# Two-armed service robot on wheels

**Who it is for**
- University labs and company research groups that study handling with two hands. They order from our catalogue and expect it to work on the day it arrives.
- They now build such machines from separate arms, carts and cameras, and lose months on it.

**What it is**
- A wheeled indoor robot with two arms, five-finger hands and a head that looks around.

**Targets**
- Picks up objects 300 mm in from the front edge of tables 700 to 900 mm high.
- Each arm carries 5 kg, hand included, and holds it at full reach.
- Does not tip with both arms loaded and stretched out in any direction.
- If power fails, a held load sinks by no more than 30 mm.
- Drives at 0.8 m/s or more. Stops within 0.6 m, even without power.
- Head turns 80° or more to either side.
- Three hours of mixed work on a charge.
- Emergency stop to ISO 13850. Also stops when its base touches something.

**Limits**
- Height 1.5 m, base 600 mm across, mass 100 kg.
- Passes an 800 mm doorway with its arms lowered.
- No cables on the outside.
- Dry, level indoor floors.

**Must fit**
- 24 V supply.
- Our charging dock: two contacts one above the other, 28 mm apart, centred 120 mm above the floor, pressing with 20 N.
- Our grippers: six M4 screws on a 49 mm circle, 40 mm pilot.

**Business**
- 100 a year at €60,000. Cost to build: €30,000. Tooling: €40,000 in all.
- We have a general machine shop and assembly hall. Outside suppliers cover moulding, founding, forging, sheet metal, gears, printing, coating and circuit boards.

**Design reasoning**

**1. The lowest table sets the arms**

I take the load's centre as 100 mm beyond the wrist face, in the palm. The arm measures 256 + 210 + 144 = 610 mm from shoulder bend to wrist face, so the load sits at 710 mm. With the shoulders 1155 mm up, a 700 mm table leaves √(710² − 455²) = 545 mm of forward reach.

The first axis of each arm is level but swept 22.5° forward. This puts the shoulder bend 55 mm ahead of the base's centre. The bumper's front is at 295 mm, so straight ahead of the shoulder the hand works 55 + 545 − 295 = 305 mm past it. With axes pointing straight sideways the bend would lie 92 mm further back, leaving 213 mm, and the 300 mm target would fail.

A lifting torso is the alternative. Straight ahead of a shoulder the sum reaches both table heights without it. On the robot's middle line the lowest is missed, but there shoulders fixed 80 mm lower would do as well.

**2. Seven axes, checked one by one**

The arm beyond the shoulder bend weighs an estimated 4.9 kg, centred 0.31 m out.

| Axis | Needed to hold 5 kg | Rated | Peak |
|---|---|---|---|
| J1, J2 shoulder | 5 × 9.81 × 0.71 + 15 = 50 N·m | 60 | 120 |
| J3, J4 elbow | 5 × 9.81 × 0.454 + 5 = 27 N·m | 30 | 56 |
| J5, J6 wrist | 5 × 9.81 × 0.244 + 1 = 13 N·m | 10 | 30 |
| J7 hand roll | 10 N·m with the load 200 mm off axis | 10 | 30 |

The wrist falls short for a load held level in the palm. It holds 5 kg continuously only with the centre within about 40 mm of the wrist face, or about 3.8 kg in the palm. The middle joint size would hold it and must go into J5 and J6, though it makes the wrist thicker and 0.3 kg heavier at each axis, and so needs the wider base of section 8. Shaped like the elbow's, the wrist link, forearm and hand link would grow by 25 + 9 + 7 = 41 mm and take the elbow to its full 30 N·m. They must keep their present length, and a layout has yet to show that they can.

**3. One joint design in three sizes**

Fourteen joints share one layout at Ø70, Ø60 and Ø50. A single large size would add about 0.6 kg at each wrist axis and use up the elbow's margin.

- Frameless motors run at 3000 rpm. Strain-wave reducers of 100:1 give 180°/s at the shoulder, and 80:1 gives 225°/s elsewhere. At the shoulder, 264 W at 3000 rpm is 0.84 N·m, or 84 N·m before losses. Planetary gears would bring backlash to the fingertips.
- One crossed roller bearing carries each output. J1's has it worst, with the arm straight out along its axis: 5 × 9.81 × 0.81 + 21 = 61 N·m, which over its 42.5 mm pitch circle is a couple of 1.4 kN. The supplier's rating must confirm it.
- Three radial 4 mm pins, or two in the smallest size, take each housing's torque into its link. At the shoulder that is 120 N·m / (3 × 35 mm) = 1.1 kN each. The radial screws only hold the joint in.

**4. Holding the load when power fails**

A friction brake for the shoulder needs 50 / 100 = 0.5 N·m, where a 3 W one gives 0.2 N·m, and its coil draws power whenever the arm is on. In the four larger joints of each arm a sprung pin drops between six lugs on the rotor instead; its solenoid takes 1.5 W. The play is at most 60° of rotor, or 0.6° at the shoulder and 0.75° at the elbow: about 7 + 6 = 13 mm at the hand. The lugged wheel is set to slip at or below the reducer's peak torque, so a moving arm is not stopped dead. Estimated slip is 74 to 112 N·m at the shoulder and 38 to 56 N·m at the elbow, above the holding loads. The wrists have 0.2 N·m disc brakes, which hold 0.2 × 80 = 16 N·m.

**5. Wires inside every axis**

A bore of 6.4 mm or more runs through each joint for a power pair and a data pair. The 1.2 mm² wire carries 15 A, or 360 W an arm, which the arm's controller shares out. Each joint's lead meets the next joint's at a plug inside the link, and the last one ends on a small board behind the hand.

**6. Links without dies**

The six link shapes are sand-cast in A356, then bored and drilled. Each is needed 200 times a year. Six casting dies at roughly €15,000 would cost €90,000 and break the tooling budget, and milling these hollow curved shapes from solid wastes most of the block.

**7. A spine carries, a skin covers**

An 80 mm square aluminium extrusion with 5 mm walls joins base and shoulders. Two loaded arms reaching forward bend it with about 120 N·m: 120,000 / 40,000 mm³ = 3 MPa at the cable windows. A load-bearing shell would need costly moulds and hide the electronics. Here two vacuum-formed ABS shells come off with 14 screws. A milled aluminium wedge on top gives both arms their angle.

**8. Keeping a 566 mm base upright**

- Two sprung drive wheels sit on the centreline, with four casters, an omni wheel under the nose and a small helper wheel at the rear, 1.5 mm off the floor. Rigid drive wheels would lose grip wherever the casters ride high.
- Each spring gives 81,500 × 2⁴ / (8 × 20³ × 8) = 2.55 N/mm. Four of them, pressed by 24 mm, push down with 245 N.
- Each motor gives 8 N·m / 0.085 m = 94 N. Wheel brakes of 4 N·m stop 92 kg with 94 N in all, so in 0.5 m from 1 m/s.
- With full loads to one side, the base leans about 1° until that drive wheel's bump stops meet their bridge and prop it.
- The base measures 590 mm over the bumper. One of 529 mm would turn more easily between benches, but with its wheels 30 mm further in it would hold 590 N × 0.03 m = 18 N·m less: 103 N·m forward, where the loaded arms ask 100.
- Driving is locked while the arms ask more than 60 N·m of the base, which the main computer works out from the joints' angles and currents; while the robot drives, the arms keep under that. Braking with 94 N adds 94 × 0.5 = 47 N·m, as the robot's centre is an estimated 0.5 m up, and 107 stay under the 121 held. The motors are set to brake no harder, and to start no harder either, since their full 2 × 94 N would make it 60 + 94 = 154.

The model that follows still lacks the larger wrists of section 2, a safety-rated scanner, touch sensing above the bumper and the stop button's yellow background, and they hold up its release.

The skirts are ABS sheet, laser-cut and draped hot over one drum, which needs no mould.

**9. Bought parts**

Hands, hub motors, casters, battery, computers, sensors, reducers, motors and bearings are bought. A fingertip gives 0.85 N·m / 84 mm = 10 N and the thumb 15 N, so at a friction of 0.5 a pinch lifts about 1.5 kg. Heavier things must be cradled or hooked. The neck servos are rated at 2 N·m, and a 1 kg head asks about 0.4 N·m.

**10. Power and stop**

A 24 V, 32 Ah battery feeds two rails. Stop button and bumper halt all drives. One second later two contactors in series cut the drive rail, which sets every brake. Computers stay on.

**Making**
- Joint housings, flanges and shafts: turned; bearing journals ground.
- Floor, deck and brackets: laser-cut steel, bent where needed.
- Screw rails, frames and head: printed in PA12, since 100 a year does not repay moulds.
- Wheel carriers and shoulder block: milled.

**Assembly and service**
1. Build each joint round its motor housing, with the wire lead threaded before it is soldered.
2. Fit casters, drive wheels, battery and electronics to the floor plate, then the deck and covers.
3. Add column, electronics plate, shoulder block, neck and head, then the arm feet with their first joints and shoulder links.
4. Close the torso, test the stop circuit, build the arms outward and fit the hands.
5. For service, the rear base cover slides off and the battery comes out behind.

**Check against the brief**
- Table reach: to be tested straight ahead of either shoulder, where the 305 mm at the worst height leave 5 mm for my guess of where the palm holds the load; missed on the robot's middle line, where √(545² − 268²) = 474 mm of forward reach leaves 234 mm. There the base, 280 mm high, must roll under the table's edge by 66 mm; whether closed-fronted benches count is a question to the buyer.
- 5 kg per arm: missed at J5 and J6 with the load held level in the palm. The other axes hold it by ratings that a module maker gives with its own reducers, so ours are to be tested; by estimate the elbow uses 27 of its 30 N·m, 28 with the larger wrist if the arm grows no longer. Short-cup reducers of these sizes are commonly listed lower, so the supplier must confirm ours or larger ones must go in. The hand pinches about 1.5 kg, so 5 kg must be cradled or hooked.
- Tipping: to be tested. With the loads in the palms, estimates are 100 N·m asked, or 105 with the larger wrist, against 103 + 18 = 121 held forward, and 95 against 133 + 18 = 151 sideways after the lean. Backward the casters hold only 108 to 128, so the robot may lean 1 to 3° onto the helper wheel, which holds about 590 N × 0.252 m = 149 N·m, less what the lean itself adds. None of these counts the 6.8 kg that the wider base adds low down, which hold about 67 N × 0.227 m = 15 N·m more forward.
- Sinking at power loss: to be tested; 13 mm from pin play, 16 with the larger wrist, more if the arm is moving.
- Speed: met, 1 m/s against 0.8. Stopping: to be tested, 0.5 m worked out, or 102 / (2 × 94) = 0.54 m with both loads and 0.55 m with the larger wrists too, before the brakes' own delay. If that exceeds 0.05 s, the top speed must come down towards 0.8 m/s.
- Head: met, 90° each way against 80°.
- Three hours: to be tested; 768 Wh allows 256 W on average.
- Emergency stop: to be tested, and missed as drawn, since the red button lacks the yellow background of ISO 13850, which must be added. It sits only on the back; whether people in front of the arms need another has to be settled. Touch stop: to be tested. One safety edge covers the front 194° of the base and a second one 158° behind; with their end caps they leave about 80 mm dead at each side, where the base only slides past things. Whatever overhangs the edges, 38 to 280 mm up, meets the skirt unfelt: missed, until taller edges or a sprung skirt cover that height. From 1 m/s the robot can push on for 0.55 m or so after a touch, so a safety-rated scanner must stop it short of people: missed, since the lidar is not one. Which scanner fits the slot and sees past the deck's posts, and how it joins the stop circuit, has to be worked out. Backward the wheel driver allows only 0.3 m/s, which ends in 102 × 0.3² / (2 × 94) = 0.05 m.
- Height: met, 1350 mm of 1500, about 1360 with the head tilted. Base: met, 590 mm of 600.
- Doorway: met, 2 × (268 + 38 + 27) = 666 mm of 800, or about 740 with open thumbs turned outward.
- Mass: met as drawn, where the pieces add up to about 92 kg. The larger wrists add an estimated 1.2 kg, which makes about 93 kg, to be weighed.
- No outside cables: met, all leads run inside links, shells and base, though those to the torso cross the open lidar slot, about 200 mm in from its edge. 24 V: met by the battery. Gripper face: met, six M4 on 2 × 24.5 = 49 mm, 40 mm pilot.
- Dock: met in height and spacing, 120 and 28 mm, and in its 20 N, as the wheel brakes hold 94 N. The rear safety edge, 18 to 38 mm above the floor, stands 7 mm further out than the charging contacts, so that a wall meets it first; whether the dock's contacts reach that far past its foot is a question to the buyer.
- Cost and tooling: not costed, which must be done before release. Shared joints, sand casting, draped skirts and printed frames serve them.

Other weak spots: the arm joints have no hard stops and rely on their encoders, so stops or a second, independent limit must be worked out; the 50 mm casters suit level floors only, and no door sill is rated; the life of the twisting wires is to be tested.

design.py (build123d, millimetres) builds the pieces and their assembly, and ends with product, the parts list, where each made piece names the folder of its shop programs. Part 1 of 5:

FILE: design.py
"""Dual-arm service robot: a round wheeled base, an hourglass torso, two seven-axis arms with five-finger hands, and a pan and tilt head."""

import math
from collections import defaultdict, namedtuple
from functools import cache
from types import SimpleNamespace

from build123d import *


# ---------------------------------------------------------------- arm axes
SIDES = {"right": -1, "left": 1}
SHOULDER_SWEEP = 22.5  # both J1 axes are level and lean forward
ARM_FOOT_AT = (46, 37, 1155)
LINK_LENGTHS = (240.5, 256, 210, 144)  # foot to J2, J2 to J4, J4 to J6, J6 to the tool face
JOINT_LIMITS = (178, 130, 178, 135, 178, 128, 360)
ARM_POSE = {"right": (44, 61, 0, 46.5, 0, 47.5, 30), "left": (38, 60.5, 0, 63.5, 0, 35, 7.5)}
ROLL_SEAMS = (137, 148, 127, 120)  # seams of J1, J3, J5 and J7, from the foot, J2, J4 and J6

# ---------------------------------------------------------------- fits and fasteners
FIT = 0.02  # off the radius of a spigot or a bonded seat
PRESS = 0.015  # on the radius of a press fit
NIP = 0.03  # by which a clamp ring stands proud on its shim, so that it grips before its face closes
LEAD = 0.4  # lead-in chamfer
REAMER_RUN_OUT = 0.7  # drilled past a reamer
WIRE_D = 1.5  # single wire of 0.34 mm2
BOND = 0.1  # glue line in the base's skirts
PITCH = {2: 0.4, 2.5: 0.45, 3: 0.5, 4: 0.7, 5: 0.8, 6: 1, 8: 1.25, 10: 1.5}  # ISO 261 coarse
CLEARANCE = {2: 2.2, 2.5: 2.7, 3: 3.2, 4: 4.3, 5: 5.5, 6: 6.6, 8: 9}  # ISO 273
CAP_HEAD = {2: 3.8, 2.5: 4.5, 3: 5.5, 4: 7, 5: 8.5, 6: 10, 8: 13}  # ISO 4762
SUNK_HEAD, SUNK_BY = 2.24, 0.2  # ISO 10642 head in diameters, and how far it lies under the face

# ---------------------------------------------------------------- joint modules
# A module's Z is its axis: 0 at the seam, the output above it and the motor below.
SEAM_GAP, COLLAR, BAND_WIDTH, BAND_THICK = 0.25, 2.5, 7, 1
RADIAL_SCREW, RADIAL_Z = 2.5, COLLAR + BAND_WIDTH / 2
BALL_WIDTH, SEAL_WIDTH, WINDING, WASHER_GAP, SHIELD_THICK, BRAKE_HEIGHT, SHIM = 5, 3, 2.5, 0.6, 3, 7, 0.2
STANDOFF, STANDOFF_ANGLES, BOARD_THICK, BOARD_BORE = 12, (15, 135, 255), 1.6, 11
BUS_IN_ANGLE, BUS_OUT_ANGLE, BRAKE_ANGLE = 180, 315, 210
WIRE_TUBE, TUBE_SEATS, TUBE_SEAL = (6.6, 9), (8.2, 7.5), (8, 10, 2)  # bore and outside; in the flange and in the encoder ring; bore, outside, width
SHAFT_BORE, SHAFT_TAIL, CAM_STEP = 9.6, 12, 0.3
# Nonius rings for iC-MU sensors: 32 and 31 pole pairs on tracks 3.6 apart. The rotor's faces the board's front, the output's its back.
ENCODER_RING, ENCODER_HUB, SENSOR_R, ENCODER_GAP = (11.5, 30, 1.2), (10, 3), 11.2, 1.3  # the gap holds a chip of 0.9 and 0.4 of air
CABLE_PLATE, CABLE_PLATE_RISE, CABLE_POST = (33, 0.8), 3.7, (4.4, 6.4, 1)  # across and thick; over the board; bore, outside, sole
LEAD_D, LEAD_PITCH, LEAD_SWING, SOLDER_PITCH, SOLDER_HOLE = 1.8, 1.85, 1.4, 4, 1.4  # thin-walled ETFE wire of 1.2 mm2, or a twisted pair
BUS_PLUG = (13.6, 5.2, 20)  # XT30 (2+2), mated


def joint_size(**sizes):
    """One size of joint, with the levels of its stack worked out from the seam down."""
    m = type("JointSize", (), sizes)
    m.radius, m.skin = m.across / 2, m.link_across / 2
    m.roller_top = -m.lip
    m.roller_end = m.roller_top - m.roller[2]
    m.roller_pitch_r = (m.roller[0] + m.roller[1]) / 4
    m.housing_end = m.roller_end - 1
    m.spline_end = m.roller_end - m.cup[1]
    m.spline_top = m.spline_end + m.spline_width
    m.pilot_r = m.cup[0] / 2 + 1.5
    m.nose, m.nose_r = m.spline_end + 2.5, m.ball[1] / 2 + 1.5
    m.front_ball = m.nose - SEAL_WIDTH - 0.3
    m.boss_end = m.front_ball - BALL_WIDTH
    m.web_end = m.boss_end + WINDING
    m.stator_top = m.web_end - 0.5
    m.stator_end = m.stator_top - m.stator[2]
    m.rear_ball = m.stator_end + WINDING - 0.4
    m.shield_top = m.stator_end - 1.5
    m.shield_end = m.shield_top - SHIELD_THICK
    m.brake_end = m.shield_end - BRAKE_HEIGHT
    m.board_top = m.shield_end - m.standoff
    m.board_back = m.board_top - BOARD_THICK
    m.standoff_r, m.solder_r, m.lead_r = m.radius - 4.5, m.radius - 3.8, m.stator[0] / 2 - 2.8
    return m


# Inner sizes. roller, ball: bore, outside (, width); cup: across, length; stator: outside, bore, length;
# ties, cup_screws, out_screws: thread, length, circle radius; seam, floor, crown: levels of a bend joint's barrel along Y; slip_height: the brake's disc spring as fitted.
LARGE = joint_size(
    name="large", across=70, link_across=82, screws=6, pin_angle=15, flange=12, lip=2.5, roller=(30, 55, 10), cup=(50, 16), boss=6, spline_width=7,
    ball=(15, 24), stator=(56, 32, 20), standoff=STANDOFF, radial_length=10, ties=(4, 50, 31.25), cup_screws=(4, 25, 10.5), slip_height=1,
    out_screws=(4, 12, 22), web=5, seam=14, floor=-71, crown=45, cap_across=67, ratio=100, rated=60, peak=120, speed=180)
MEDIUM = joint_size(
    name="medium", across=60, link_across=72, screws=6, pin_angle=15, flange=12, lip=2.5, roller=(25, 41, 8), cup=(42, 14), boss=5, spline_width=6,
    ball=(12, 21), stator=(48, 28, 19), standoff=STANDOFF, radial_length=10, ties=(3, 45, 27), cup_screws=(3, 20, 8.6), slip_height=1.35,
    out_screws=(3, 10, 18.5), web=4, seam=20.5, floor=-58, crown=44, cap_across=58, ratio=80, rated=30, peak=56, speed=225)
SMALL = joint_size(
    name="small", across=50, link_across=60, screws=4, pin_angle=67.5, flange=11, lip=2, roller=(20, 36, 8), cup=(35, 11.5), boss=4, spline_width=5,
    ball=(12, 21), stator=(38, 25, 15), standoff=10, radial_length=8, ties=(2.5, 40, 22), cup_screws=(2.5, 20, 7.4),
    out_screws=(3, 10, 15), web=3.5, seam=11.5, floor=-56, crown=32, cap_across=50, ratio=80, rated=10, peak=30, speed=225)
ARM_MODULES = (LARGE, LARGE, MEDIUM, MEDIUM, SMALL, SMALL, SMALL)
STAR_R, STAR_LUG, STAR_THICK, STAR_LUGS = 13, 2.5, 3, 6
# The star slips under its joint's peak torque: the spring is pressed by 0.6 (580 N) at J1 and J2, and by 0.25 (360 N) at J3 and J4.
SLIP_SPRING, SLIP_COLLAR, SLIP_FACE = (12.2, 25, 0.7), (26, 1.7), 15  # DIN 2093 C25: bore, outside, thick; across and thick
CIRCLIP, CIRCLIP_GROOVE = (15.4, 1), (11.5, 1.1)  # DIN 471 for a shaft of 12: across and wide
SOLENOID_LENGTH, SOLENOID_WIDTH, SOLENOID_EARS = 13, 9, (17, 7.2)
PLUNGER_DIAMETERS, PLUNGER_LENGTHS, PLUNGER_STROKE, PLUNGER_DROP = (3, 5), (8, 12), 2.8, 3.2
DISC_BRAKE_R, DISC_BRAKE_EARS = 14, 16.5
CAP_THICK, CAP_SCREW_INSET = 2, 3.5
DOWEL, DOWEL_SEAT, BAND_GRIP = (3, 8), (2.97, 5), 0.6  # across and long; a band is smaller than its groove
SHEAR_PIN = 4  # radial dowels between the screws take a joint's torque into its link

# ---------------------------------------------------------------- arm links
# A link's origin is its bend joint; Z runs toward the hand and Y toward the dark cap.
# Rows: z, half width, y from, y to, fullness below and above (2 is an ellipse), wrap round the Y axis.
BARREL_NECKS = {
    LARGE: [(-94, 41, -41, 41), (-84, 39, -41, 37), (-71, 35, -42, 20, 2, 1.7), (-58, 32, -48, 0, 2.2, 1.9), (-44, 33, -62, -8, 2.4), (-25, 37, -68, -6, 3.2, 3), (0, 40, -68, 0, 5, 4)],
    MEDIUM: [(-98.5, 36, -36, 36), (-84, 35, -36, 33, 2, 1.9), (-68, 30, -39, 15, 2, 1.6), (-54, 30, -46, -1, 2.3, 1.8), (-40, 32, -53, -5, 2.8), (-22, 34, -55, 0, 4, 3), (0, 35, -55, 6, 5, 4)],
    SMALL: [(-73.5, 30, -30, 30), (-66, 29, -30, 28), (-55, 26, -33, 15, 2, 1.9), (-44, 25, -41, -4, 2.2), (-32, 26, -50, -10, 2.6), (-18, 28, -53, -7, 3.5, 3), (0, 29, -53, -2, 5, 4)],
}
BARREL_NECK_ROOMS = {
    LARGE: [(-97, 32, -32, 32), (-88, 32, -34, 31), (-76, 31, -37, 20, 2, 1.8), (-62, 28, -41, -2), (-46, 28, -55, -12, 2.3), (-36, 27, -63, -14, 2.4), (-8, 24, -65, -22, 3)],
    MEDIUM: [(-102, 27, -27, 27), (-90, 28, -30, 28), (-72, 26, -34, 14, 2, 1.7), (-57, 25, -40, -4, 2.2, 1.8), (-41, 27, -48, -10, 2.6), (-24, 25, -51, -11, 3), (-8, 21, -51, -14, 3)],
    SMALL: [(-78, 22, -22, 22), (-70, 22, -24, 21), (-60, 22, -27, 14), (-48, 21, -33, -5), (-34, 21, -44, -14, 2.5), (-20, 19, -49, -16, 3), (-6, 17, -49, -18, 3)],
}
TUBE_NECKS = {
    LARGE: [(20, 25, 19, 41, 4, 4), (33, 26, 18, 42, 4, 4, 0.7), (42, 25, 18, 42, 3, 3, 0.6), (49, 26, 11, 42, 2.4, 2.6, 0.2), (57, 29, -14, 41, 2, 2.3),
            (69, 32, -32, 40), (84, 36, -36, 38), (112, 36, -36, 36), (138.5, 36, -36, 36)],
    MEDIUM: [(17, 21, 26, 41, 4, 4), (28, 22, 25, 42, 4, 4, 0.7), (37, 21, 24, 42, 3, 3, 0.6), (44, 22, 16, 41, 2.4, 2.6, 0.2), (52, 24, -8, 40, 2, 2.3),
             (63, 27, -27, 37), (76, 30, -30, 34), (98, 30, -30, 30), (117.5, 30, -30, 30)],
    SMALL: [(14, 18, 17, 29, 4, 4), (24, 19, 16, 30, 4, 4, 0.7), (31, 18, 15, 30, 3, 3, 0.6), (37, 19, 11, 30, 2.4, 2.6, 0.2), (44, 23, -10, 30, 2, 2.3),
            (53, 27, -26, 30), (66, 30, -30, 30), (90, 30, -30, 30), (110.5, 30, -30, 30)],
}
TUBE_NECK_ROOMS = {
    LARGE: [(2, 6, 22, 37), (29, 9, 22, 37), (41, 13, 23, 38), (50, 19, 19, 38), (57, 23, 5, 37), (64, 25, -15, 36), (76, 27, -26, 35), (95, 26, -26, 26)],
    MEDIUM: [(2, 5, 28, 40), (23, 8, 28, 40), (36, 10, 28, 38), (45, 15, 24, 37), (52, 18, 10, 36), (59, 20, -10, 34), (69, 22, -20, 31), (85, 21, -21, 21)],
    SMALL: [(2, 5, 17, 29), (17, 7, 17, 29), (29, 9, 19, 26), (38, 13, 16, 26), (44, 16, 6, 26), (50, 20, -12, 25), (60, 22, -21, 24), (75, 21, -21, 21)],
}
LINK_WALL, CORE_ROOM, CORE_CORNER, CAST_STOCK, WEB_BORE = 4.5, 0.75, 7.5, 1.5, 16
BARREL_EDGE_R, BARREL_DOME = 7, 2
FLOOR_DISH = (18, 13, 0.8)  # outer and inner radius, depth
FOOT_FLANGE, FOOT_SPIGOT, FOOT_BORE, FOOT_BOLT_R = (107, 8), (80, 3), 74, 47.5  # across and thick
FOOT_LEDGE, CONTROLLER_ACROSS, CONTROLLER_SCREW_R, CONTROLLER_SOLDER_R = (54, 26, 30), 70, 31, 22  # bore, from, to
CONTROLLER_PLUGS = {"supply": (12, 0), "Ethernet": (-12, 0), "stop": (-10, -13)}
TOOL_ACROSS, TOOL_BOLT_R = 59, 24.5
TOOL_PILOT, TOOL_BORE, TOOL_BOARD_ACROSS, TOOL_STANDOFF, TOOL_SCREW_R, TOOL_SCREW_ANGLES = (40, 2.5), 22, 35, 5, 14.5, (0, 90, 270)

# ---------------------------------------------------------------- hands
# A hand's origin is the tool face; Z runs to the fingertips, Y out of its back, and X toward the right hand's thumb.
ADAPTER_THICK, WRIST_SPIGOT, WRIST_ACROSS, WRIST_END = 5, 40, 54, 13
PALM_ROWS = [(WRIST_END, 27, -27, 27), (34, 27, -26, 26), (44, 32, -22, 22, 2.4, 2.4), (54, 37, -20, 20, 3, 3), (75, 40, -19, 20, 4, 3.5), (105, 42, -16, 18, 4.5, 4), (128, 43, -10, 16, 5, 5), (141, 42, -5, 13, 5, 5)]
KNUCKLE_Y, FINGER_LENGTH, FINGER_CURL = 4, 38, 85
FINGERS = {"index": (31, 143, 7, 46), "middle": (10.5, 141, 4, 49), "ring": (-10.5, 138, 0, 46), "little": (-31, 135, -3, 36)}  # x, z, splay, length of the tip
THUMB_POST, THUMB_REACH, THUMB_SPREAD, THUMB_LENGTHS = (25, -6, 62), 20, 34, (50, 24, 24)
THUMB_SWING, THUMB_CURL = 75, 35
KNUCKLE_R, CRANK_R, CRANK_ANGLES, TONGUE, CHANNEL = 9, 5.5, (124, -140), 3.6, 9  # crossed coupling links
HAND_SOCKET, SOCKET_CONTACTS = (120, 30), 5  # angle from X, z
PALM_SEAM, KNUCKLE_VALLEY = 0.7, (12, 100, 7)  # the groove where the cuff meets the palm; across, where it starts and how far it sinks
WRIST_ROOM, INNER_SOCKET = 4, (10, 4.5, 5)  # the hand takes 24 V and RS485 at a socket inside its collar, so that the outer one stays free

# ---------------------------------------------------------------- torso
TORSO_SEAM_Y, TORSO_FOOT_Z, TORSO_TOP_Z, TORSO_WALL = 55, 286, 1240, 3
# Rows: z, half width at the seam, depth from the seam, crown and half width of the middle panel,
# outer edge and drop of the facet beside it, the flank's corner (x, depth), and the share of the flank that is rounded.
TORSO_FRONT = [
    (260, 202, 186, 1, 110, 123, 3, 183, 159, 0.8),
    (365, 171, 168, 2, 88, 101, 3, 153, 143, 0.8),
    (495, 130, 149, 2, 58, 71, 3, 116, 127, 0.8),
    (620, 106, 136, 2, 35, 48, 3, 94, 116, 0.8),
    (730, 96, 129, 1, 21, 33, 3, 85, 111, 0.8),
    (810, 92, 128, 1, 20, 32, 5, 81, 109, 0.8),
    (885, 94, 132, 1, 28, 39, 6, 81, 112, 0.8),
    (945, 104, 137, 1, 34, 46, 7, 86, 116, 0.8),
    (1000, 121, 143, 1, 40, 55, 8, 94, 120, 0.7),
    (1055, 146, 149, 1, 49, 68, 10, 104, 124, 0.55),
    (1103, 168, 153, 3, 60, 83, 11, 113, 127, 0.4),
    (1160, 181, 155, 7, 75, 81, 3, 122, 131, 0.3),
    (1200, 175, 155, 13, 95, 101, 4, 116, 126, 0.3),
    (1260, 155, 152, 13, 85, 91, 4, 99, 122, 0.3),
]
TORSO_REAR = [  # depths above the foot
    (260, 202, 109, 1, 163, 172, 8, 199, 74, 0.6),
    (365, 171, 93, 1, 130, 139, 7, 168, 60, 0.6),
    (495, 130, 74, 1, 89, 98, 6, 127, 46, 0.6),
    (620, 106, 60, 1, 59, 68, 5, 103, 35, 0.6),
    (730, 96, 53, 1, 44, 53, 4, 93, 30, 0.6),
    (810, 92, 52, 1, 43, 52, 4, 89, 29, 0.6),
    (885, 94, 54, 1, 50, 59, 4, 90, 33, 0.6),
    (945, 104, 58, 1, 55, 64, 4, 100, 38, 0.7),
    (993, 118, 62, 1, 58, 67, 3, 113, 45, 0.7),
    (1015, 127, 58, 2, 61, 70, 1, 121, 48, 0.7),
    (1055, 146, 62, 3, 70, 80, 1, 139, 51, 0.7),
    (1103, 168, 68, 4, 85, 95, 1, 162, 55, 0.7),
    (1160, 181, 72, 4, 95, 105, 1, 175, 58, 0.7),
    (1200, 175, 72, 4, 95, 105, 1, 169, 58, 0.7),
    (1260, 155, 70, 4, 85, 95, 1, 149, 56, 0.7),
]
CHEST_SLOPE = 15  # the top falls forward from the seam
NAPE_DEPTH, NAPE_DROPS = 80, [(0, 13), (70, 16), (130, 31), (170, 66), (200, 115)]  # the top falls backward, more so at the sides
TORSO_EDGE_R = 6
ARM_PORT, ARM_PORT_EDGE = 85, (136, 131, 138)  # x of the notch at its foot, middle and top
NECKLINE_R, NECKLINE_TIP = 61, (-74, 14)  # the V of the neckline: y and radius of its tip
SHELL_SCREWS = {"lower": [(148, 366), (101, 570)], "middle": [(78, 711), (75, 765), (80, 878)], "upper": [(94, 973), (120, 1072)]}  # x, z
# The shells are formed over male tools, so that their insides are true; their walls, which thin from 4.5 and 3.5 toward the seam, are drawn even
# Rails and frames are bonded with gap-filling methacrylate, screwed to a spare spine plate as a jig.
SCREW_WELL, FRAME_RAIL, FRAME_WEB, SHELL_BOND = (20, 44), 12, 5, 0.05
WELL_SPIGOT, WELL_HOLE, SPINE_HOLE, BOSS_MOUTH = 9.6, 4.6, 6, 6  # the screws of 3.5 have play in well and spine, and a cone leads them into the boss
SHELL_HOLE, SHELL_SCREW_BORE, BUTTON_HOLE, POWER_BUTTON_Z, STOP_BUTTON_Z = 10, 7.6, 22.4, 1051, 802  # IEC 60947-5-1 panel holes of 22
MICROPHONE_Z, MICROPHONE_PITCH, MICROPHONE_HOLE, MICROPHONE_Y = 1120, 36, 5, -84
PORT_Z, PORT_WINDOW, PORT_CORNER, PORT_Y, PORT_PLATE_THICK = 385, (98, 66), 3.5, 122, 1.5
PORTS = {"Ethernet": [(24, 16)], "HDMI": [(24, -9)], "USB": [(-22, 15), (-22, -9)]}  # x, height from the window's middle
PORT_MOUTHS, PORT_SCREW_PITCH = {"Ethernet": (18, 16), "HDMI": (20, 11), "USB": (16, 8)}, 29
COLUMN, COLUMN_WALL, COLUMN_PORT = 80, 5, 31
COLUMN_Y = TORSO_SEAM_Y - COLUMN / 2
FOOT_PLATE, FOOT_PLATE_BOLTS, CAP_PLATE_THICK, SPINE_THICK = (240, 140, 12), (200, 52), 12, 4
SHOULDER_BLOCK, SHOULDER_BOLTS, SHOULDER_TIE_Y = (110, 110), (44, 79), -6  # depth and height
HARNESS_Y, HARNESS_BORE, HARNESS_WINDOW_Z, NECK_CABLE_AT = 32, 36, 470, (19, 42)
SPINE_RIB, SPINE_SLOT, SPINE_SLOT_AT, HARNESS_WINDOW = 30, (50, 24), (72, 440), 25
SPINE_SCREW_LEVELS = (320, 620, 840, 1040)
POWER_BOARD, POWER_BOARD_AT, POWER_STANDOFF = (70, 100), (83, 362), 8
POWER_PLUGS = {"drives": (0, -39), "right": (-12, 38), "left": (12, 38), "chopper": (20, 10), "neck": (27, -20), "logic": (-27, -34),
               "computer": (-18, 22), "switch": (-29, 31), "safety": (-29, 21), "navigation": (-29, 11), "button": (-29, -7)}
# Bought units with two screw ears: length, width, height
UNITS = {"Main computer": (103, 90, 35), "Ethernet switch": (90, 60, 25), "Converter": (58, 40, 22), "Speaker": (70, 40, 22), "Servo adapter": (42, 34, 15),
         "Wheel driver": (150, 46, 60), "Navigation computer": (120, 80, 45), "Router": (70, 55, 25),
         "Safety controller": (100, 45, 35), "Contactor": (44, 38, 58), "Brake chopper": (80, 45, 25)}
UNIT_EAR, UNIT_EAR_THICK = 7, 2.5

# ---------------------------------------------------------------- head
NECK_Y, NECK_D, NECK_FLARE, TILT_Z, HEAD_PAN = 20, 82, 12, 1268, 4
HEAD_Z, HEAD_HEIGHT, HEAD_WALL, HEAD_FULLNESS, HEAD_SEAM_Y = 1300, 100, 2.5, 3.6, 8
HEAD_ROWS = [(17, 125, 65), (30, 121, 61), (41, 112, 53), (47, 101, 44), (50, 86, 32)]  # height from the middle, half width, half depth
HEAD_SCREWS = [(0, 41), (-82, 41), (82, 41), (-117, 0), (117, 0), (-67, -39), (67, -39)]  # x, height from the middle
CAMERA, CAMERA_RIM, CAMERA_SCREW_PITCH, CAMERA_BACK_Y = (90, 25, 25), 2, 45, -39  # RealSense D435: two M3, 45 apart
CAMERA_EYES = [(-36, 4, 4), (-19, 4, 4), (16, 15, 7), (35, 4, 4)]  # x, width, height
NECK_TOP_Z, NECK_SCREW_AT = 1260, (29, 40)
SERVO, SERVO_EARS, SERVO_EAR_Z, HORN_SCREW_R = (40, 21.4, 40), 51.1, -12, 7
TILT_HORN_X, HEAD_MOUNTS, BRACKET_THICK = 30, [(-30, 54), (14, 54)], 5

# ---------------------------------------------------------------- base
# Angles round the base count from the front toward +X.
BASE_R, BASE_HEIGHT, SKIRT_Z, DRUM_WALL, DRUM_SEAM = 283, 280, 20, 3, 100
DRUM_INSIDE = BASE_R - DRUM_WALL
SLOT_LIP_Z, SLOT_FLOOR_Z, SLOT_TOP_Z, SLOT_FLOOR_THICK, SLOT_CEILING_THICK = 194, 200, 241, 10, 8
REAR_SLOT = [(112.5, 210), (247.5, 210), (247.5, 229), (112.5, 229)]
LIGHT_STRIP = [(15.5, 165), (92, 165), (92, 182), (17.5, 182)]
CAMERA_NOTCH = [(-9.2, 160), (9.2, 160), (12.8, 201), (-12.8, 201)]
BASE_CAMERA_Y, BASE_CAMERA_Z, BASE_CAMERA_EYES, BEZEL_BACK_Y, BEZEL_HALF = -270.5, 168, (-28, 2, 28), -258.5, 66
POD, POD_Z, POD_ANGLES = (54, 27), 259, (-57, 0, 57)
CHARGE_WINDOW, CHARGE_Z, CHARGE_CONTACT, CHARGE_PITCH = (138, 82, 14), 120, (33, 9), 28
CHARGE_SCREWS = [(-50, 33), (0, 33), (50, 33), (0, -33)]
BUMPER, BUMPER_Z, BUMPER_ANGLE, REAR_BUMPER_ANGLE = (12, 19), 28, 97, 79  # each reaches that far to both sides of its middle
DECK_R, DECK_THICK = 278, 6
DECK_HANGERS = [(150, -196), (-150, -196), (263, 18), (-263, 18), (263, 38), (-263, 38), (0, 265)]
DECK_HOLES = [(117, -148), (125, -161), (169, -78), (188, -3), (188, -31), (231, 66)]  # M5 for fittings, on both sides
FLOOR_R, FLOOR_FLATS, FLOOR_Z, FLOOR_THICK = 279, 548, 68, 8  # the front skirt's ends slide past the flats
FLOOR_TOP = FLOOR_Z + FLOOR_THICK
POSTS, POST_D, RISER_AT, RISER_BORE = [(122, -80), (-122, -80), (132, 177), (-132, 177)], 20, (0, -76), 32  # front posts and riser
RISER_LANES = {"drives": (0, -8), "logic": (2, 10), "contactors": (10, -3), "bumper": (8, 7), "navigation": (2, 2), "stop": (-9, -5), "Ethernet": (-9, 2), "sonar": (-5, 9)}
WHEEL_X, WHEEL_D, WHEEL_WIDTH, AXLE_D, AXLE_FLATS = 225, 170, 46, 16, 14
WHEEL_BRAKE_D = 80
CARRIER_X, CARRIER, CARRIER_LUG, CLAMP_THICK = 180, (36, 126, 70), 44, 6
# Long linear ball bearings LM16LUU: the wheel's offset and pull give each a moment of 8 N m, and it bears 19.
GUIDE_Y, GUIDE_D, BUSH_D, WHEEL_TRAVEL = 45, 16, 28, 9
GUIDE_TOP, SPRING_Y, SPRING_POCKET = WHEEL_D / 2 + CARRIER[2] + WHEEL_TRAVEL, 14, (23.5, 40)  # across and deep
# Four springs of 2.55 N/mm (245 N) and their own weight (95 N) press the drive wheels down; they grip with 240 N, and motors or brakes ask 188 at most.
SPRING = SimpleNamespace(wire=2, outer=22, coils=8, free=73, fitted=SPRING_POCKET[1] + WHEEL_TRAVEL)
# When the loaded arms reach to one side, that side's carrier lands on its bump stops, and the drive wheel props the robot outside the casters.
BUMP_STOP_D, BUMP_STOP_GAP = 16, 0.5
CASTERS = [(side * x, y) for x, y in ((165, -157), (105, 202)) for side in (-1, 1)]  # the front pair, and the places along Y
CASTER_D, CASTER_TRAIL, CASTER_TRACK, CASTER_STUD = 50, 17, 38, (8, 7.8)  # trail, and the stud's thread and length
HELPER_Y, HELPER_D, HELPER_LIFT, HELPER_SCREW_X = 252, 40, 1.5, 22  # it catches the robot if it tips over the rear casters
OMNI_Y, OMNI_D, OMNI_WIDTH, OMNI_AXLE, OMNI_ROLLERS = -227, 100, 38, 10, 8  # it carries the nose, and climbs a sill of 10 with a push of 190 N
BATTERY, BATTERY_Y, STRAP_WIDTH = (200, 170, 110), 115, 100
LIDAR, LIDAR_FRAME, LIDAR_Y, SHELF, HAT_FOOT = (65, 78), (46, 3), -170, (110, 70, 84), 21  # the frame's height and rim
HAT_THICK, NAVIGATION_Y, ROUTER_AT, CONTACTORS = 3, -30, (-120, -145), [(154, -135), (112, -152)]
FLOOR_HOLES, FLOOR_HOLE = {"underlight": (92, -25), "bumper": (72, -221)}, 12
COVER_POSTS, COVER_POST_D = [(side * x, y) for x, y in ((226, -130), (113, -232)) for side in (-1, 1)], 20
CEILING_SEAM_Y, SLOT_SEAM_Y, BUMPER_LEAD = 28, 48.8, (18, 30)
BUMPER_LINK = (95, 103)  # angles at which a lead joins the front bumper to the rear one


# ================================================================ shared features
def between_rows(rows, count, lengths):
    """Rows at even steps on curves that pass through the given ones and never overshoot; the first columns are lengths."""
    steps = [math.hypot(b[0] - a[0], max(abs(v - u) for u, v in zip(a[1:lengths], b[1:lengths]))) for a, b in zip(rows, rows[1:])]
    rates = [[(v - u) / h for u, v in zip(a, b)] for a, b, h in zip(rows, rows[1:], steps)]
    slopes = [rates[0], *([2 * p * q / (p + q) if p * q > 0 else 0 for p, q in zip(a, b)] for a, b in zip(rates, rates[1:])), rates[-1]]
    out = []
    for i in range(count):
        s, k = i * sum(steps) / (count - 1), 0
        while k < len(steps) - 1 and s > steps[k]:
            s, k = s - steps[k], k + 1
        t, h = s / steps[k], steps[k]
        weights = ((1 + 2 * t) * (1 - t) ** 2, t * t * (3 - 2 * t), t * (1 - t) ** 2 * h, t * t * (t - 1) * h)
        out.append([sum(w * v for w, v in zip(weights, column)) for column in zip(rows[k], rows[k + 1], slopes[k], slopes[k + 1])])
    return out


def oval(z, half, y0, y1, below, above, wrap, count=24):
    """One closed section of a flowing body."""
    points = []
    for k in range(count):
        c, s = math.cos(2 * math.pi * k / count), math.sin(2 * math.pi * k / count)
        power = above if s > 0 else below
        reach = (abs(c) ** power + abs(s) ** power) ** (-1 / power)
        x = half * reach * c
        bend = wrap * (z - math.sqrt(z * z - x * x)) if wrap > 1e-6 else 0
        points.append((x, (y0 + y1) / 2 + (y1 - y0) / 2 * reach * s, z - bend))
    return Wire([Edge.make_spline(points, periodic=True, parameters=list(range(count + 1)))])


def flowing(rows, count=16):
    """A smooth solid along Z, lofted through rows."""
    full = [(*row, *(2, 2, 0)[len(row) - 4:]) for row in rows]
    return Solid.make_loft([oval(*row) for row in between_rows(full, count, 4)])


def outline(*corners):
    """A closed outline of (r, z) corners; a third number chamfers that corner."""
    points = []
    for before, here, after in zip(corners[-1:] + corners[:-1], corners, corners[1:] + corners[:1]):
        if len(here) == 2:
            points.append(here)
            continue
        for other in (before, after):
            share = here[2] / math.dist(here[:2], other[:2])
            points.append((here[0] + (other[0] - here[0]) * share, here[1] + (other[1] - here[1]) * share))
    return points


def turned(profile, arc=360):
    """An outline of (r, z) revolved about Z."""
    with BuildPart() as body:
        with BuildSketch(Plane.XZ):
            Polygon(*profile, align=None)
        revolve(axis=Axis.Z, revolution_arc=arc)
    return body.part


def ring(bore, across, z0, z1, edge=0):
    """A tube or disc about Z, with its edges chamfered if edge is given."""
    corners = [(bore / 2, z0), (across / 2, z0), (across / 2, z1), (bore / 2, z1)]
    return turned(outline(*[(r, z, edge) if edge and r else (r, z) for r, z in corners]))


def block(x0, x1, y0, y1, z0, z1):
    return Solid.make_box(abs(x1 - x0), abs(y1 - y0), abs(z1 - z0), Plane((min(x0, x1), min(y0, y1), min(z0, z1))))


def slab(width, height, corner, z0, z1):
    """A rounded rectangle about Z; with a corner of half its height, a slot."""
    with BuildPart() as body:
        with BuildSketch(Plane.XY.offset(z0)):
            if width == height == 2 * corner:
                Circle(corner)
            elif height == 2 * corner:
                SlotOverall(width, height)
            else:
                RectangleRounded(width, height, corner)
        extrude(amount=z1 - z0)
    return body.part


def strut(start, end, across):
    run = Vector(end) - Vector(start)
    return Solid.make_cylinder(across / 2, run.length, Plane(start, z_dir=run))


def facing(origin, normal, x_dir=None):
    """A place whose Z is the given normal."""
    return Location(Plane(origin, x_dir=x_dir or ((0, 1, 0) if abs(normal[0]) == 1 else (1, 0, 0)), z_dir=normal))


UP, DOWN, FRONT, BACK = (0, 0, 1), (0, 0, -1), (0, -1, 0), (0, 1, 0)


def polar(radius, angle, z=0):
    return (radius * math.cos(math.radians(angle)), radius * math.sin(math.radians(angle)), z)


def spaced(count, offset=0):
    return [360 * (k + offset) / count for k in range(count)]


def bolt_circle(radius, angles, z, normal=UP):
    return [facing(polar(radius, angle, z), normal) for angle in angles]


def radial_places(radius, angles, z):
    return [facing(polar(radius, angle, z), polar(1, angle), UP) for angle in angles]


def on_level(points, z, normal=UP):
    return [facing((x, y, z), normal) for x, y in points]


def four_corners(x, y, about=(0, 0)):
    return [(about[0] + i * x, about[1] + j * y) for i in (-1, 1) for j in (-1, 1)]


# A hole starts at its place and runs along that place's -Z, like the screw that goes into it.
Drilling = namedtuple("Drilling", "place d depth through tap tap_depth sink counterbore reamed flat", defaults=(True, 0, 0, 0, None, False, False))


def tapped(places, size, length, through=False):
    """Tapped holes for screws that go in by length."""
    run_out = 0 if through else math.ceil(16 * PITCH[size]) / 10
    return [Drilling(place, size - PITCH[size], length + 2 * run_out, through, size, length + run_out) for place in places]


def clear(places, size, depth, sunk=False, head_depth=0):
    """Clearance holes, plain, countersunk or counterbored."""
    sink = SUNK_HEAD * size + 2 * SUNK_BY if sunk else 0
    counterbore = (CAP_HEAD[size] + 0.5, head_depth) if head_depth else None
    return [Drilling(place, CLEARANCE[size], depth, sink=sink, counterbore=counterbore) for place in places]


def plain(places, d, depth, through=True, reamed=False):
    return [Drilling(place, d, depth, through, reamed=reamed) for place in places]


@cache
def hole_room(d, depth, through, tap, tap_depth, sink, counterbore, reamed, flat):
    r = (tap or d) / 2
    mouth = [(r, 0.01)]
    if sink:
        mouth = [(sink / 2 + 0.01, 0.01), (r, r - sink / 2)]
    if counterbore:
        mouth = [(counterbore[0] / 2, 0.01), (counterbore[0] / 2, -counterbore[1]), (r, -counterbore[1])]
    if through or flat:
        return turned([(0, 0.01), *mouth, (r, -depth), (0, -depth)])
    if reamed:
        tap_depth, depth, d = depth, depth + REAMER_RUN_OUT, d - 0.2
    thread_end = [(r, -tap_depth), (d / 2, -tap_depth)] if tap_depth else []
    return turned([(0, 0.01), *mouth, *thread_end, (d / 2, -depth), (0, -depth - 0.3 * d)])


def drill(holes):
    """Cuts the holes from the part that is being built."""
    add([hole.place * hole_room(*hole[1:]) for hole in holes], mode=Mode.SUBTRACT)


def noted(part, **features):
    """Keeps a piece's profile, holes and blank with it, for the programs that make it."""
    part.features = SimpleNamespace(**{"holes": [], **features})
    return part


def turned_piece(profile, holes=()):
    with BuildPart() as piece:
        with BuildSketch(Plane.XZ):
            Polygon(*profile, align=None)
        revolve(axis=Axis.Z)
        if holes:
            drill(holes)
    return noted(piece.part, profile=profile, holes=holes)


def plate_piece(sketch, thickness, holes=()):
    """A flat piece that stands on z = 0."""
    with BuildPart() as piece:
        extrude(sketch, amount=thickness, dir=UP)
        if holes:
            drill(holes)
    return noted(piece.part, flat=sketch.face(), thickness=thickness, holes=holes)


def bent_strip(path, y0, y1, thick):
    """Sheet along a path of (x, z) with square bends; the metal lies left of the path, and the inner radius is its thickness."""
    points = [Vector(p) for p in path]
    lefts = [Vector(UP).cross(b - a).normalized() for a, b in zip(points, points[1:])]
    shifts = [lefts[0], *(a + b for a, b in zip(lefts, lefts[1:])), lefts[-1]]
    others = [p + shift * thick for p, shift in zip(points, shifts)]
    with BuildSketch() as section:
        Polygon(*[(p.X, p.Y) for p in points + others[::-1]], align=None)
        for k in range(1, len(points) - 1):
            inner, outer = (others[k], points[k]) if lefts[k - 1].cross(lefts[k]).Z > 0 else (points[k], others[k])
            fillet(section.vertices().sort_by_distance(inner)[0], thick)
            fillet(section.vertices().sort_by_distance(outer)[0], 2 * thick)
    return Solid.extrude(Plane.XZ.offset(-y0) * section.face(), (0, y1 - y0, 0))


def thread(d, start, end, male=False, pitch=None):
    return {"male": male, "d": d, "pitch": pitch or PITCH[d], "from": list(start), "to": list(end)}


def threads_of(part):
    """The tapped holes of a bought unit."""
    return [thread(hole.tap, hole.place.position, (hole.place * Pos(0, 0, -hole.tap_depth)).position) for hole in part.features.holes if hole.tap]


# ================================================================ standard parts
def make_screw(standard, d, length):
    r, tip = d / 2, min(0.12 * d, 0.6)
    if standard == "ISO4762":
        top, head = d, [(r, 0), (CAP_HEAD[d] / 2, 0), (CAP_HEAD[d] / 2, d)]
    elif standard == "ISO10642":
        top, head = 0, [(r, r - SUNK_HEAD * r), (SUNK_HEAD * r, 0)]
    else:
        top = (0.55 if standard == "ISO7380" else 0.8) * d
        head = [(r, 0), (1.9 * r, 0), (1.9 * r, 0.3 * top), (1.1 * r, top)]
    with BuildPart() as screw:
        add(turned([(0, -length), (r - tip, -length), (r, tip - length), *head, (0, top)]))
        with BuildSketch(Plane.XY.offset(top)):
            RegularPolygon(0.4 * d, 6)
        extrude(amount=-0.4 * d, mode=Mode.SUBTRACT)
    return screw.part


def make_grommet(width, height, plate):
    """Lines a round hole or a slot in a plate that stands on z = 0."""
    band = lambda more, z0, z1: slab(width + more, height + more, (height + more) / 2, z0, z1)
    with BuildPart() as grommet:
        add([band(0, 0, plate), band(5, plate, plate + 1.5), band(1.5, -1.5, 0)])
        add(band(-4, -2, plate + 2), mode=Mode.SUBTRACT)
    return grommet.part


def make_dowel(across, length):
    return ring(0, across, 0, length, 0.1 * across)


@cache
def make_standoff(size, length, stud):
    """Hexagon spacer on z = 0, with a stud below and a tapped hole above."""
    holes = tapped([Pos(0, 0, length)], size, min(2.5 * size, length - 3))
    with BuildPart() as spacer:
        with BuildSketch():
            RegularPolygon(size, 6)
        extrude(amount=length)
        add(ring(0, size, -stud, 0))
        drill(holes)
    return noted(spacer.part, holes=holes)


def housing_screw_places(m, radius):
    return radial_places(radius, spaced(m.screws, 0.5), -RADIAL_Z)


def flange_screw_places(m, radius):
    return radial_places(radius, spaced(m.screws), RADIAL_Z)


def shear_pin_places(m, radius, z):
    return radial_places(radius, [m.pin_angle + angle for angle in spaced(m.screws // 2)], z)


def shear_pin_seats(m, z):
    """Reamed to a flat floor, on which the pin stands."""
    return [Drilling(place, SHEAR_PIN - 2 * PRESS, radial_grip(m), through=False, reamed=True, flat=True) for place in shear_pin_places(m, m.radius, z)]


def tie_places(m, z):
    return bolt_circle(m.ties[2], spaced(m.screws), z, DOWN)


def cup_screw_places(m, z):
    return bolt_circle(m.cup_screws[2], spaced(m.screws), z)


def out_screw_places(m, z):
    return bolt_circle(m.out_screws[2], spaced(m.screws, 0.5), z)


def dowel_places(m, z, normal=UP):
    return bolt_circle(m.out_screws[2], [180], z, normal)


def cup_dowel_places(m, z):
    return bolt_circle(m.cup_screws[2], spaced(m.screws // 2, 0.25), z, DOWN)


def standoff_places(m, z):
    return bolt_circle(m.standoff_r, STANDOFF_ANGLES, z, DOWN)


def brake_place(m):
    return Pos(0, 0, m.shield_end) * Rot(0, 0, BRAKE_ANGLE)


def brake_ears(m):
    """Screw points of the brake, in its own coordinates."""
    return [(way * DISC_BRAKE_EARS, 0) if m is SMALL else (SOLENOID_EARS[0], way * SOLENOID_EARS[1]) for way in (-1, 1)]


def phase_points(radius):
    return [(lane * SOLDER_PITCH, radius) for lane in (-1, 0, 1)]


def radial_grip(m):
    """How far a radial screw or shear pin goes into the module."""
    return m.radial_length + SUNK_BY - (m.skin - BAND_THICK - m.radius)


def cup_screw_seat(m):
    return m.roller_end - m.boss + m.cup_screws[1]


def make_output_flange(m):
    spigot, shoulder, end = m.roller[0] / 2 - FIT / 2, m.roller[0] / 2 + 3, m.roller_end + 0.2
    bush, tube = WIRE_TUBE[1] / 2 + FIT, TUBE_SEATS[0] / 2 - PRESS
    profile = outline(
        (bush, m.flange, 0.3), (m.radius - FIT, m.flange, 0.6), (m.radius - FIT, COLLAR), (m.skin, COLLAR, 0.3), (m.skin, SEAM_GAP, 0.3), (shoulder, SEAM_GAP),
        (shoulder, m.roller_top), (spigot, m.roller_top), (spigot, end, LEAD), (tube, end, 0.1), (tube, 0), (bush, 0))
    holes = (tapped(flange_screw_places(m, m.radius), RADIAL_SCREW, radial_grip(m)) + shear_pin_seats(m, RADIAL_Z)
             + tapped(out_screw_places(m, m.flange), m.out_screws[0], m.out_screws[1] - m.web)
             + clear(cup_screw_places(m, m.flange), m.cup_screws[0], m.flange - end, head_depth=m.flange - cup_screw_seat(m))
             + plain(dowel_places(m, m.flange) + cup_dowel_places(m, end), *DOWEL_SEAT, through=False, reamed=True))
    return turned_piece(profile, holes)


def make_bearing_housing(m):
    """Carries the crossed roller bearing; its collar stops the module in the link."""
    lip, seat = m.roller_pitch_r + 1.5, m.roller[1] / 2
    profile = outline(
        (lip, -SEAM_GAP, 0.3), (m.skin, -SEAM_GAP, 0.3), (m.skin, -COLLAR, 0.3), (m.radius - FIT, -COLLAR), (m.radius - FIT, m.housing_end, LEAD),
        (seat, m.housing_end, LEAD), (seat, m.roller_top), (lip, m.roller_top))
    wall = m.radius - seat
    through = wall < radial_grip(m) + 2.7
    holes = (tapped(housing_screw_places(m, m.radius), RADIAL_SCREW, wall + 0.1 if through else radial_grip(m), through) + shear_pin_seats(m, -RADIAL_Z)
             + tapped(tie_places(m, m.housing_end), m.ties[0], m.ties[1] - (m.housing_end - m.shield_end)))
    return turned_piece(profile, holes)


def make_bearing_shim(m):
    """Picked for the measured depth from the housing's face to the outer ring, which may be 0.1 under its width."""
    return ring(2 * m.roller_pitch_r + 3, m.roller[1] - 0.1, m.roller_end - SHIM, m.roller_end)


def make_clamp_ring(m):
    """Clamps the roller bearing's outer ring and centres the circular spline."""
    lip, spigot, rim, floor = m.roller_pitch_r + 1.5, m.roller[1] / 2 - FIT, m.radius - 2 * FIT, m.roller_end - 2.5
    profile = outline(
        (lip, m.roller_end - SHIM + NIP, 0.3), (spigot, m.roller_end - SHIM + NIP, 0.3), (spigot, m.housing_end), (rim, m.housing_end, 0.3), (rim, m.spline_top, 0.3),
        (m.pilot_r, m.spline_top, LEAD), (m.pilot_r, floor), (lip, floor))
    return turned_piece(profile, clear(tie_places(m, m.spline_top), m.ties[0], m.housing_end - m.spline_top))


def make_motor_housing(m):
    """The boss of the front bearing reaches into the stator's end winding."""
    rim, pilot, seat, stator = m.radius - 0.2, m.pilot_r - FIT, m.ball[1] / 2 + 0.6 * FIT, m.stator[0] / 2
    stack, seal, winding = m.stator_top - WINDING, m.ball[0] / 2 + 3, stator - 0.8
    profile = outline(
        (seal, m.nose, LEAD), (m.nose_r, m.nose, 0.3), (m.nose_r, m.spline_end + 0.9), (pilot, m.spline_end + 0.9, 0.3), (pilot, m.spline_end), (rim, m.spline_end, 0.3),
        (rim, m.shield_top, 0.3), (stator, m.shield_top, LEAD), (stator, stack), (winding, stack), (winding, m.boss_end),
        (seat, m.boss_end, LEAD), (seat, m.front_ball), (seal, m.front_ball))
    holes, recess = clear(tie_places(m, m.shield_top), m.ties[0], m.spline_end - m.shield_top), (2 * m.nose_r, 2 * winding, m.boss_end, m.web_end)
    with BuildPart() as housing:
        add(turned(profile))
        add(ring(*recess), mode=Mode.SUBTRACT)
        drill(holes)
    return noted(housing.part, profile=profile, holes=holes, recess=recess)


def make_end_shield(m):
    """Holds the rear rotor bearing with its wave washer, the brake and the board's standoffs."""
    rim, spigot, seat, floor = m.radius - 0.2, m.stator[0] / 2 - FIT, m.ball[1] / 2, m.rear_ball - BALL_WIDTH - WASHER_GAP
    profile = outline(
        (seat, m.rear_ball, 0.3), (m.nose_r, m.rear_ball, 0.3), (m.nose_r, m.shield_top + 1), (spigot, m.shield_top + 1, 0.3), (spigot, m.shield_top),
        (rim, m.shield_top, 0.3), (rim, m.shield_end, LEAD), (seat - 2, m.shield_end), (seat - 2, floor), (seat, floor))
    ears = [brake_place(m) * place for place in on_level(brake_ears(m), 0, DOWN)]
    holes = (clear(tie_places(m, m.shield_end), m.ties[0], SHIELD_THICK)
             + tapped(standoff_places(m, m.shield_end), 2, SHIELD_THICK, through=True)
             + tapped(ears, 2, SHIELD_THICK + 1, through=True)
             + [Drilling(place, LEAD_D + 0.7, SHIELD_THICK + 1, sink=LEAD_D + 1.4) for place in on_level(phase_points(m.lead_r), m.shield_end, DOWN)])
    return turned_piece(profile, holes)


def shaft_ends(m):
    return m.roller_end - m.boss - 0.7, m.board_top + ENCODER_GAP


def make_rotor_shaft(m):
    """It has a shoulder for the cam, each bearing, the magnets, the encoder ring and, inside, the tube's seal."""
    bore, (top, end), stack, seal = SHAFT_BORE / 2, shaft_ends(m), m.stator_top - WINDING, TUBE_SEAL[1] / 2
    journal, tail, cam = m.ball[0] / 2 + 0.004, SHAFT_TAIL / 2 + 0.004, m.ball[0] / 2 - CAM_STEP
    seat, collar, encoder = m.ball[0] / 2 + 0.75 - FIT, m.ball[0] / 2 + 1.4, ENCODER_RING[0] / 2 - 0.6 * FIT
    star_step = [(journal, star_level(m) + STAR_THICK, 0.3), (tail, star_level(m) + STAR_THICK)] if m is LARGE else []
    profile = outline(
        (bore, top), (cam, top, 0.3), (cam, m.nose + 0.5), (journal, m.nose + 0.5), (journal, m.boss_end), (collar, m.boss_end), (collar, stack), (seat, stack),
        (seat, m.rear_ball), (journal, m.rear_ball), *star_step, (tail, end + ENCODER_RING[2]), (encoder, end + ENCODER_RING[2]), (encoder, end, 0.2),
        (seal, end, 0.2), (seal, end + TUBE_SEAL[2]), (bore, end + TUBE_SEAL[2]))
    grooves = [] if m is SMALL else [(CIRCLIP_GROOVE[0], circlip_level(m), circlip_level(m) + CIRCLIP_GROOVE[1])]
    with BuildPart() as shaft:
        add(turned(profile))
        for across, z0, z1 in grooves:
            add(ring(across, m.across, z0, z1), mode=Mode.SUBTRACT)
    return noted(shaft.part, profile=profile, grooves=grooves, ground=(cam, journal, tail))


def output_ring_level(m):
    return m.board_back - ENCODER_GAP - ENCODER_RING[2]


def make_wire_tube(m):
    """Pressed into the output flange up to its shoulder. It leads the wires through the board, and carries the output's encoder ring on a second shoulder."""
    (bore, outside), (flange, encoder), track = (d / 2 for d in WIRE_TUBE), (d / 2 for d in TUBE_SEATS), TUBE_SEAL[0] / 2
    shoulder, neck, end = m.roller_end + 0.2, shaft_ends(m)[1] + TUBE_SEAL[2] + 1, output_ring_level(m)
    return turned_piece(outline(
        (bore, -0.2, 0.2), (flange, -0.2, 0.3), (flange, shoulder), (outside, shoulder), (outside, neck), (track, neck),
        (track, end + ENCODER_HUB[1]), (encoder, end + ENCODER_HUB[1]), (encoder, end, 0.1), (bore, end, 0.2)))


def make_tube_seal():
    """In the rotor shaft's end; it keeps the reducer's grease from running out along the wire tube."""
    lip, rim, width = TUBE_SEAL[0] / 2, TUBE_SEAL[1] / 2, TUBE_SEAL[2]
    return turned_piece(outline((lip + 0.3, 0), (rim, 0), (rim, width, 0.2), (lip + 0.3, width), (lip, width - 0.5), (lip, width - 0.9)))

def make_cable_bush(m):
    """Lines the output flange, where the harness turns."""
    return ring(WIRE_TUBE[0] - 0.2, WIRE_TUBE[1], 0, m.flange, 0.5)


def make_roller_outer(m):
    return ring(2 * m.roller_pitch_r + 0.06, m.roller[1], m.roller_end, m.roller_top, 0.5)


def make_roller_inner(m):
    return ring(m.roller[0], 2 * m.roller_pitch_r, m.roller_end, m.roller_top, 0.5)


def make_circular_spline(m):
    teeth, rim = m.cup[0] / 2 + 0.1, m.radius - 2 * FIT
    profile = outline(
        (teeth, m.spline_top + 1.5), (m.pilot_r - FIT, m.spline_top + 1.5, 0.3), (m.pilot_r - FIT, m.spline_top), (rim, m.spline_top), (rim, m.spline_end),
        (m.pilot_r, m.spline_end, LEAD), (m.pilot_r, m.spline_end + 1), (teeth, m.spline_end + 1))
    return turned_piece(profile, clear(tie_places(m, m.spline_end), m.ties[0], m.spline_width))


@cache
def make_flexspline(m):
    bore, boss, cup, diaphragm, mouth = WIRE_TUBE[1] / 2 + 0.2, m.roller[0] / 2 + 3, m.cup[0] / 2, m.roller_end - 3, m.spline_end + 1.3
    profile = [(bore, m.roller_end), (boss, m.roller_end), (boss, diaphragm), (cup, diaphragm), (cup, mouth), (cup - 0.5, mouth),
               (cup - 0.5, diaphragm - 0.5), (boss, diaphragm - 0.5), (boss, m.roller_end - m.boss), (bore, m.roller_end - m.boss)]
    dowel_holes = plain(cup_dowel_places(m, m.roller_end - m.boss), DOWEL[0] + FIT, m.boss)
    return turned_piece(profile, tapped(cup_screw_places(m, m.roller_end), m.cup_screws[0], m.boss, through=True) + dowel_holes)


def make_wave_generator(m):
    """The cam with its flexible bearing, pressed onto the rotor shaft up to its shoulder before the splines go on."""
    bore, rim, top, hollow = m.ball[0] / 2 - CAM_STEP - PRESS, m.cup[0] / 2 - 0.6, shaft_ends(m)[0], m.nose_r + 0.6
    return turned_piece(outline(
        (bore, top), (rim - 3, top), (rim - 3, m.spline_top), (rim, m.spline_top), (rim, m.spline_end + 1.5), (hollow, m.spline_end + 1.5),
        (hollow, m.nose + 0.5), (bore, m.nose + 0.5, 0.1)))


def make_stator(m):
    """Laminations with their potted end windings."""
    outside, bore, top, end = m.stator[0] / 2 - FIT, m.stator[1] / 2, m.stator_top, m.stator_end
    return turned_piece(outline(
        (bore + 0.7, top), (outside - 1.3, top), (outside - 1.3, top - WINDING), (outside, top - WINDING, 0.3), (outside, end + WINDING), (outside - 1.3, end + WINDING),
        (outside - 1.3, end), (bore + 0.7, end), (bore + 0.7, end + WINDING), (bore, end + WINDING), (bore, top - WINDING), (bore + 0.7, top - WINDING)))


def make_rotor(m):
    return ring(m.ball[0] + 1.5, m.stator[1] - 0.8, m.stator_end + WINDING, m.stator_top - WINDING, 0.3)


def make_ball_inner(m):
    return ring(m.ball[0], m.ball[0] + 2.9, 0, BALL_WIDTH, 0.3)


def make_ball_outer(m):
    return ring(m.ball[0] + 3, m.ball[1], 0, BALL_WIDTH, 0.3)


def make_wave_washer(m):
    """The bearing's seat centres it. Drawn flat, at its fitted height"""
    return ring(m.ball[1] - 4, m.ball[1] - 0.3, 0, WASHER_GAP)


def make_shaft_seal(m):
    lip, rim = m.ball[0] / 2, m.ball[0] / 2 + 3
    return turned_piece(outline((lip + 0.8, 0), (rim, 0, LEAD), (rim, SEAL_WIDTH), (lip + 0.8, SEAL_WIDTH), (lip, SEAL_WIDTH - 1), (lip, SEAL_WIDTH - 1.5)))


def make_brake_star():
    """The pin brake's wheel: the plunger drops between its lugs, and it slips between a shoulder and the disc spring until the rotor has stopped."""
    with BuildSketch() as star:
        Circle(STAR_R - STAR_LUG)
        with PolarLocations(STAR_R - STAR_LUG, STAR_LUGS, start_angle=180 / STAR_LUGS):
            Rectangle(2 * STAR_LUG, 3.5)
    return plate_piece(star.sketch, STAR_THICK, plain([Pos(0, 0, STAR_THICK)], SHAFT_TAIL + 3 * FIT, STAR_THICK, reamed=True))


def star_level(m):
    return m.shield_end - (BRAKE_HEIGHT + STAR_THICK) / 2 + (m.slip_height - LARGE.slip_height)


def circlip_level(m):
    return star_level(m) - m.slip_height - SLIP_COLLAR[1] - CIRCLIP[1]


def make_brake_sleeve(m):
    """Between the rear rotor bearing and the star, where the shaft is too thin for a shoulder. Its length is matched to the measured stack within 0.02, which sets the disc spring."""
    return pressed_collar(SLIP_FACE, star_level(m) + STAR_THICK, m.rear_ball - BALL_WIDTH)


def make_brake_collar():
    """Backs the disc spring. The circlip takes the thrust; the press fit only keeps it from turning."""
    return pressed_collar(SLIP_COLLAR[0], 0, SLIP_COLLAR[1])


def pressed_collar(across, z0, z1):
    bore, rim = SHAFT_TAIL / 2 - PRESS, across / 2
    return turned_piece(outline((bore, z1, 0.2), (rim, z1, 0.3), (rim, z0), (bore, z0, 0.2)))


def make_slip_spring(m):
    """As fitted; its inner edge bears on the star."""
    (bore, across, thick), height = SLIP_SPRING, m.slip_height
    return turned_piece([(bore / 2, height), (bore / 2 + 0.2, height), (across / 2, thick), (across / 2, 0), (across / 2 - 0.2, 0), (bore / 2, height - thick)])


def make_circlip():
    with BuildSketch() as clip:
        Circle(CIRCLIP[0] / 2)
        with Locations((CIRCLIP[0] / 2, 0)):
            RectangleRounded(3.2, 7.6, 1.2)
            Rectangle(6, 1.4, mode=Mode.SUBTRACT)
            with GridLocations(0, 4.4, 1, 2):
                Circle(0.85, mode=Mode.SUBTRACT)
        Circle(CIRCLIP_GROOVE[0] / 2, mode=Mode.SUBTRACT)
    return plate_piece(clip.sketch, CIRCLIP[1])


PLUNGER_PLACE = facing((STAR_R + 0.8, 0, -PLUNGER_DROP), (1, 0, 0))


def plunger_profile(play=0, stroke=0):
    (pin, core), (step, end) = (d / 2 + play for d in PLUNGER_DIAMETERS), PLUNGER_LENGTHS
    return outline((0, 0), (pin, 0, 0.3), (pin, step - stroke), (core, step - stroke), (core, end), (0, end))


def make_brake_plunger():
    """Pulled back while the coil is on; the solenoid's spring throws it between the star's lugs."""
    return turned_piece(plunger_profile())


def make_brake_solenoid():
    """Hangs under z = 0 and points at the axis."""
    with BuildPart() as solenoid:
        add(block(STAR_R + 1.5, STAR_R + 1.5 + SOLENOID_LENGTH, -SOLENOID_WIDTH / 2, SOLENOID_WIDTH / 2, -BRAKE_HEIGHT, 0))
        add(Pos(SOLENOID_EARS[0], 0) * slab(4.6, 2 * SOLENOID_EARS[1] + 4.6, 2, -1, 0))
        add(PLUNGER_PLACE * turned(plunger_profile(0.05, PLUNGER_STROKE)), mode=Mode.SUBTRACT)
        drill(clear(on_level(brake_ears(LARGE), 0), 2, 1))
    return solenoid.part


def make_brake_body():
    """Coil, springs, armature and counter plate of the spring brake."""
    hub, disc, rim = SMALL.ball[0] / 2 + 1.8, DISC_BRAKE_R - 1.5, DISC_BRAKE_R
    with BuildPart() as body:
        add(turned([(hub, 0), (rim, 0), (rim, -BRAKE_HEIGHT), (hub, -BRAKE_HEIGHT), (hub, -6.2), (disc, -6.2), (disc, -4.8), (hub, -4.8)]))
        add([Pos(x - math.copysign(1, x), y) * slab(6.6, 4.6, 2.3, -1, 0) for x, y in brake_ears(SMALL)])
        drill(clear(on_level(brake_ears(SMALL), 0), 2, 1))
    return body.part


def make_brake_disc():
    bore, hub, rim = SMALL.ball[0] / 2 + FIT, SMALL.ball[0] / 2 + 1.5, DISC_BRAKE_R - 2
    return turned_piece(outline((bore, -0.5, 0.3), (hub, -0.5), (hub, -5), (rim, -5), (rim, -6), (hub, -6), (hub, -BRAKE_HEIGHT), (bore, -BRAKE_HEIGHT)))


def make_rotor_magnet():
    """Its steel back stands against the shaft's shoulder."""
    return ring(*ENCODER_RING[:2], 0, ENCODER_RING[2])


def make_output_magnet():
    """Its hub reaches into the board's hole, up to the wire tube's shoulder."""
    bore, hub, rim, face = TUBE_SEATS[1] / 2 + 0.6 * FIT, ENCODER_HUB[0] / 2, ENCODER_RING[1] / 2, ENCODER_RING[2]
    return turned_piece([(bore, ENCODER_HUB[1]), (hub, ENCODER_HUB[1]), (hub, face), (rim, face), (rim, 0), (bore, 0)])
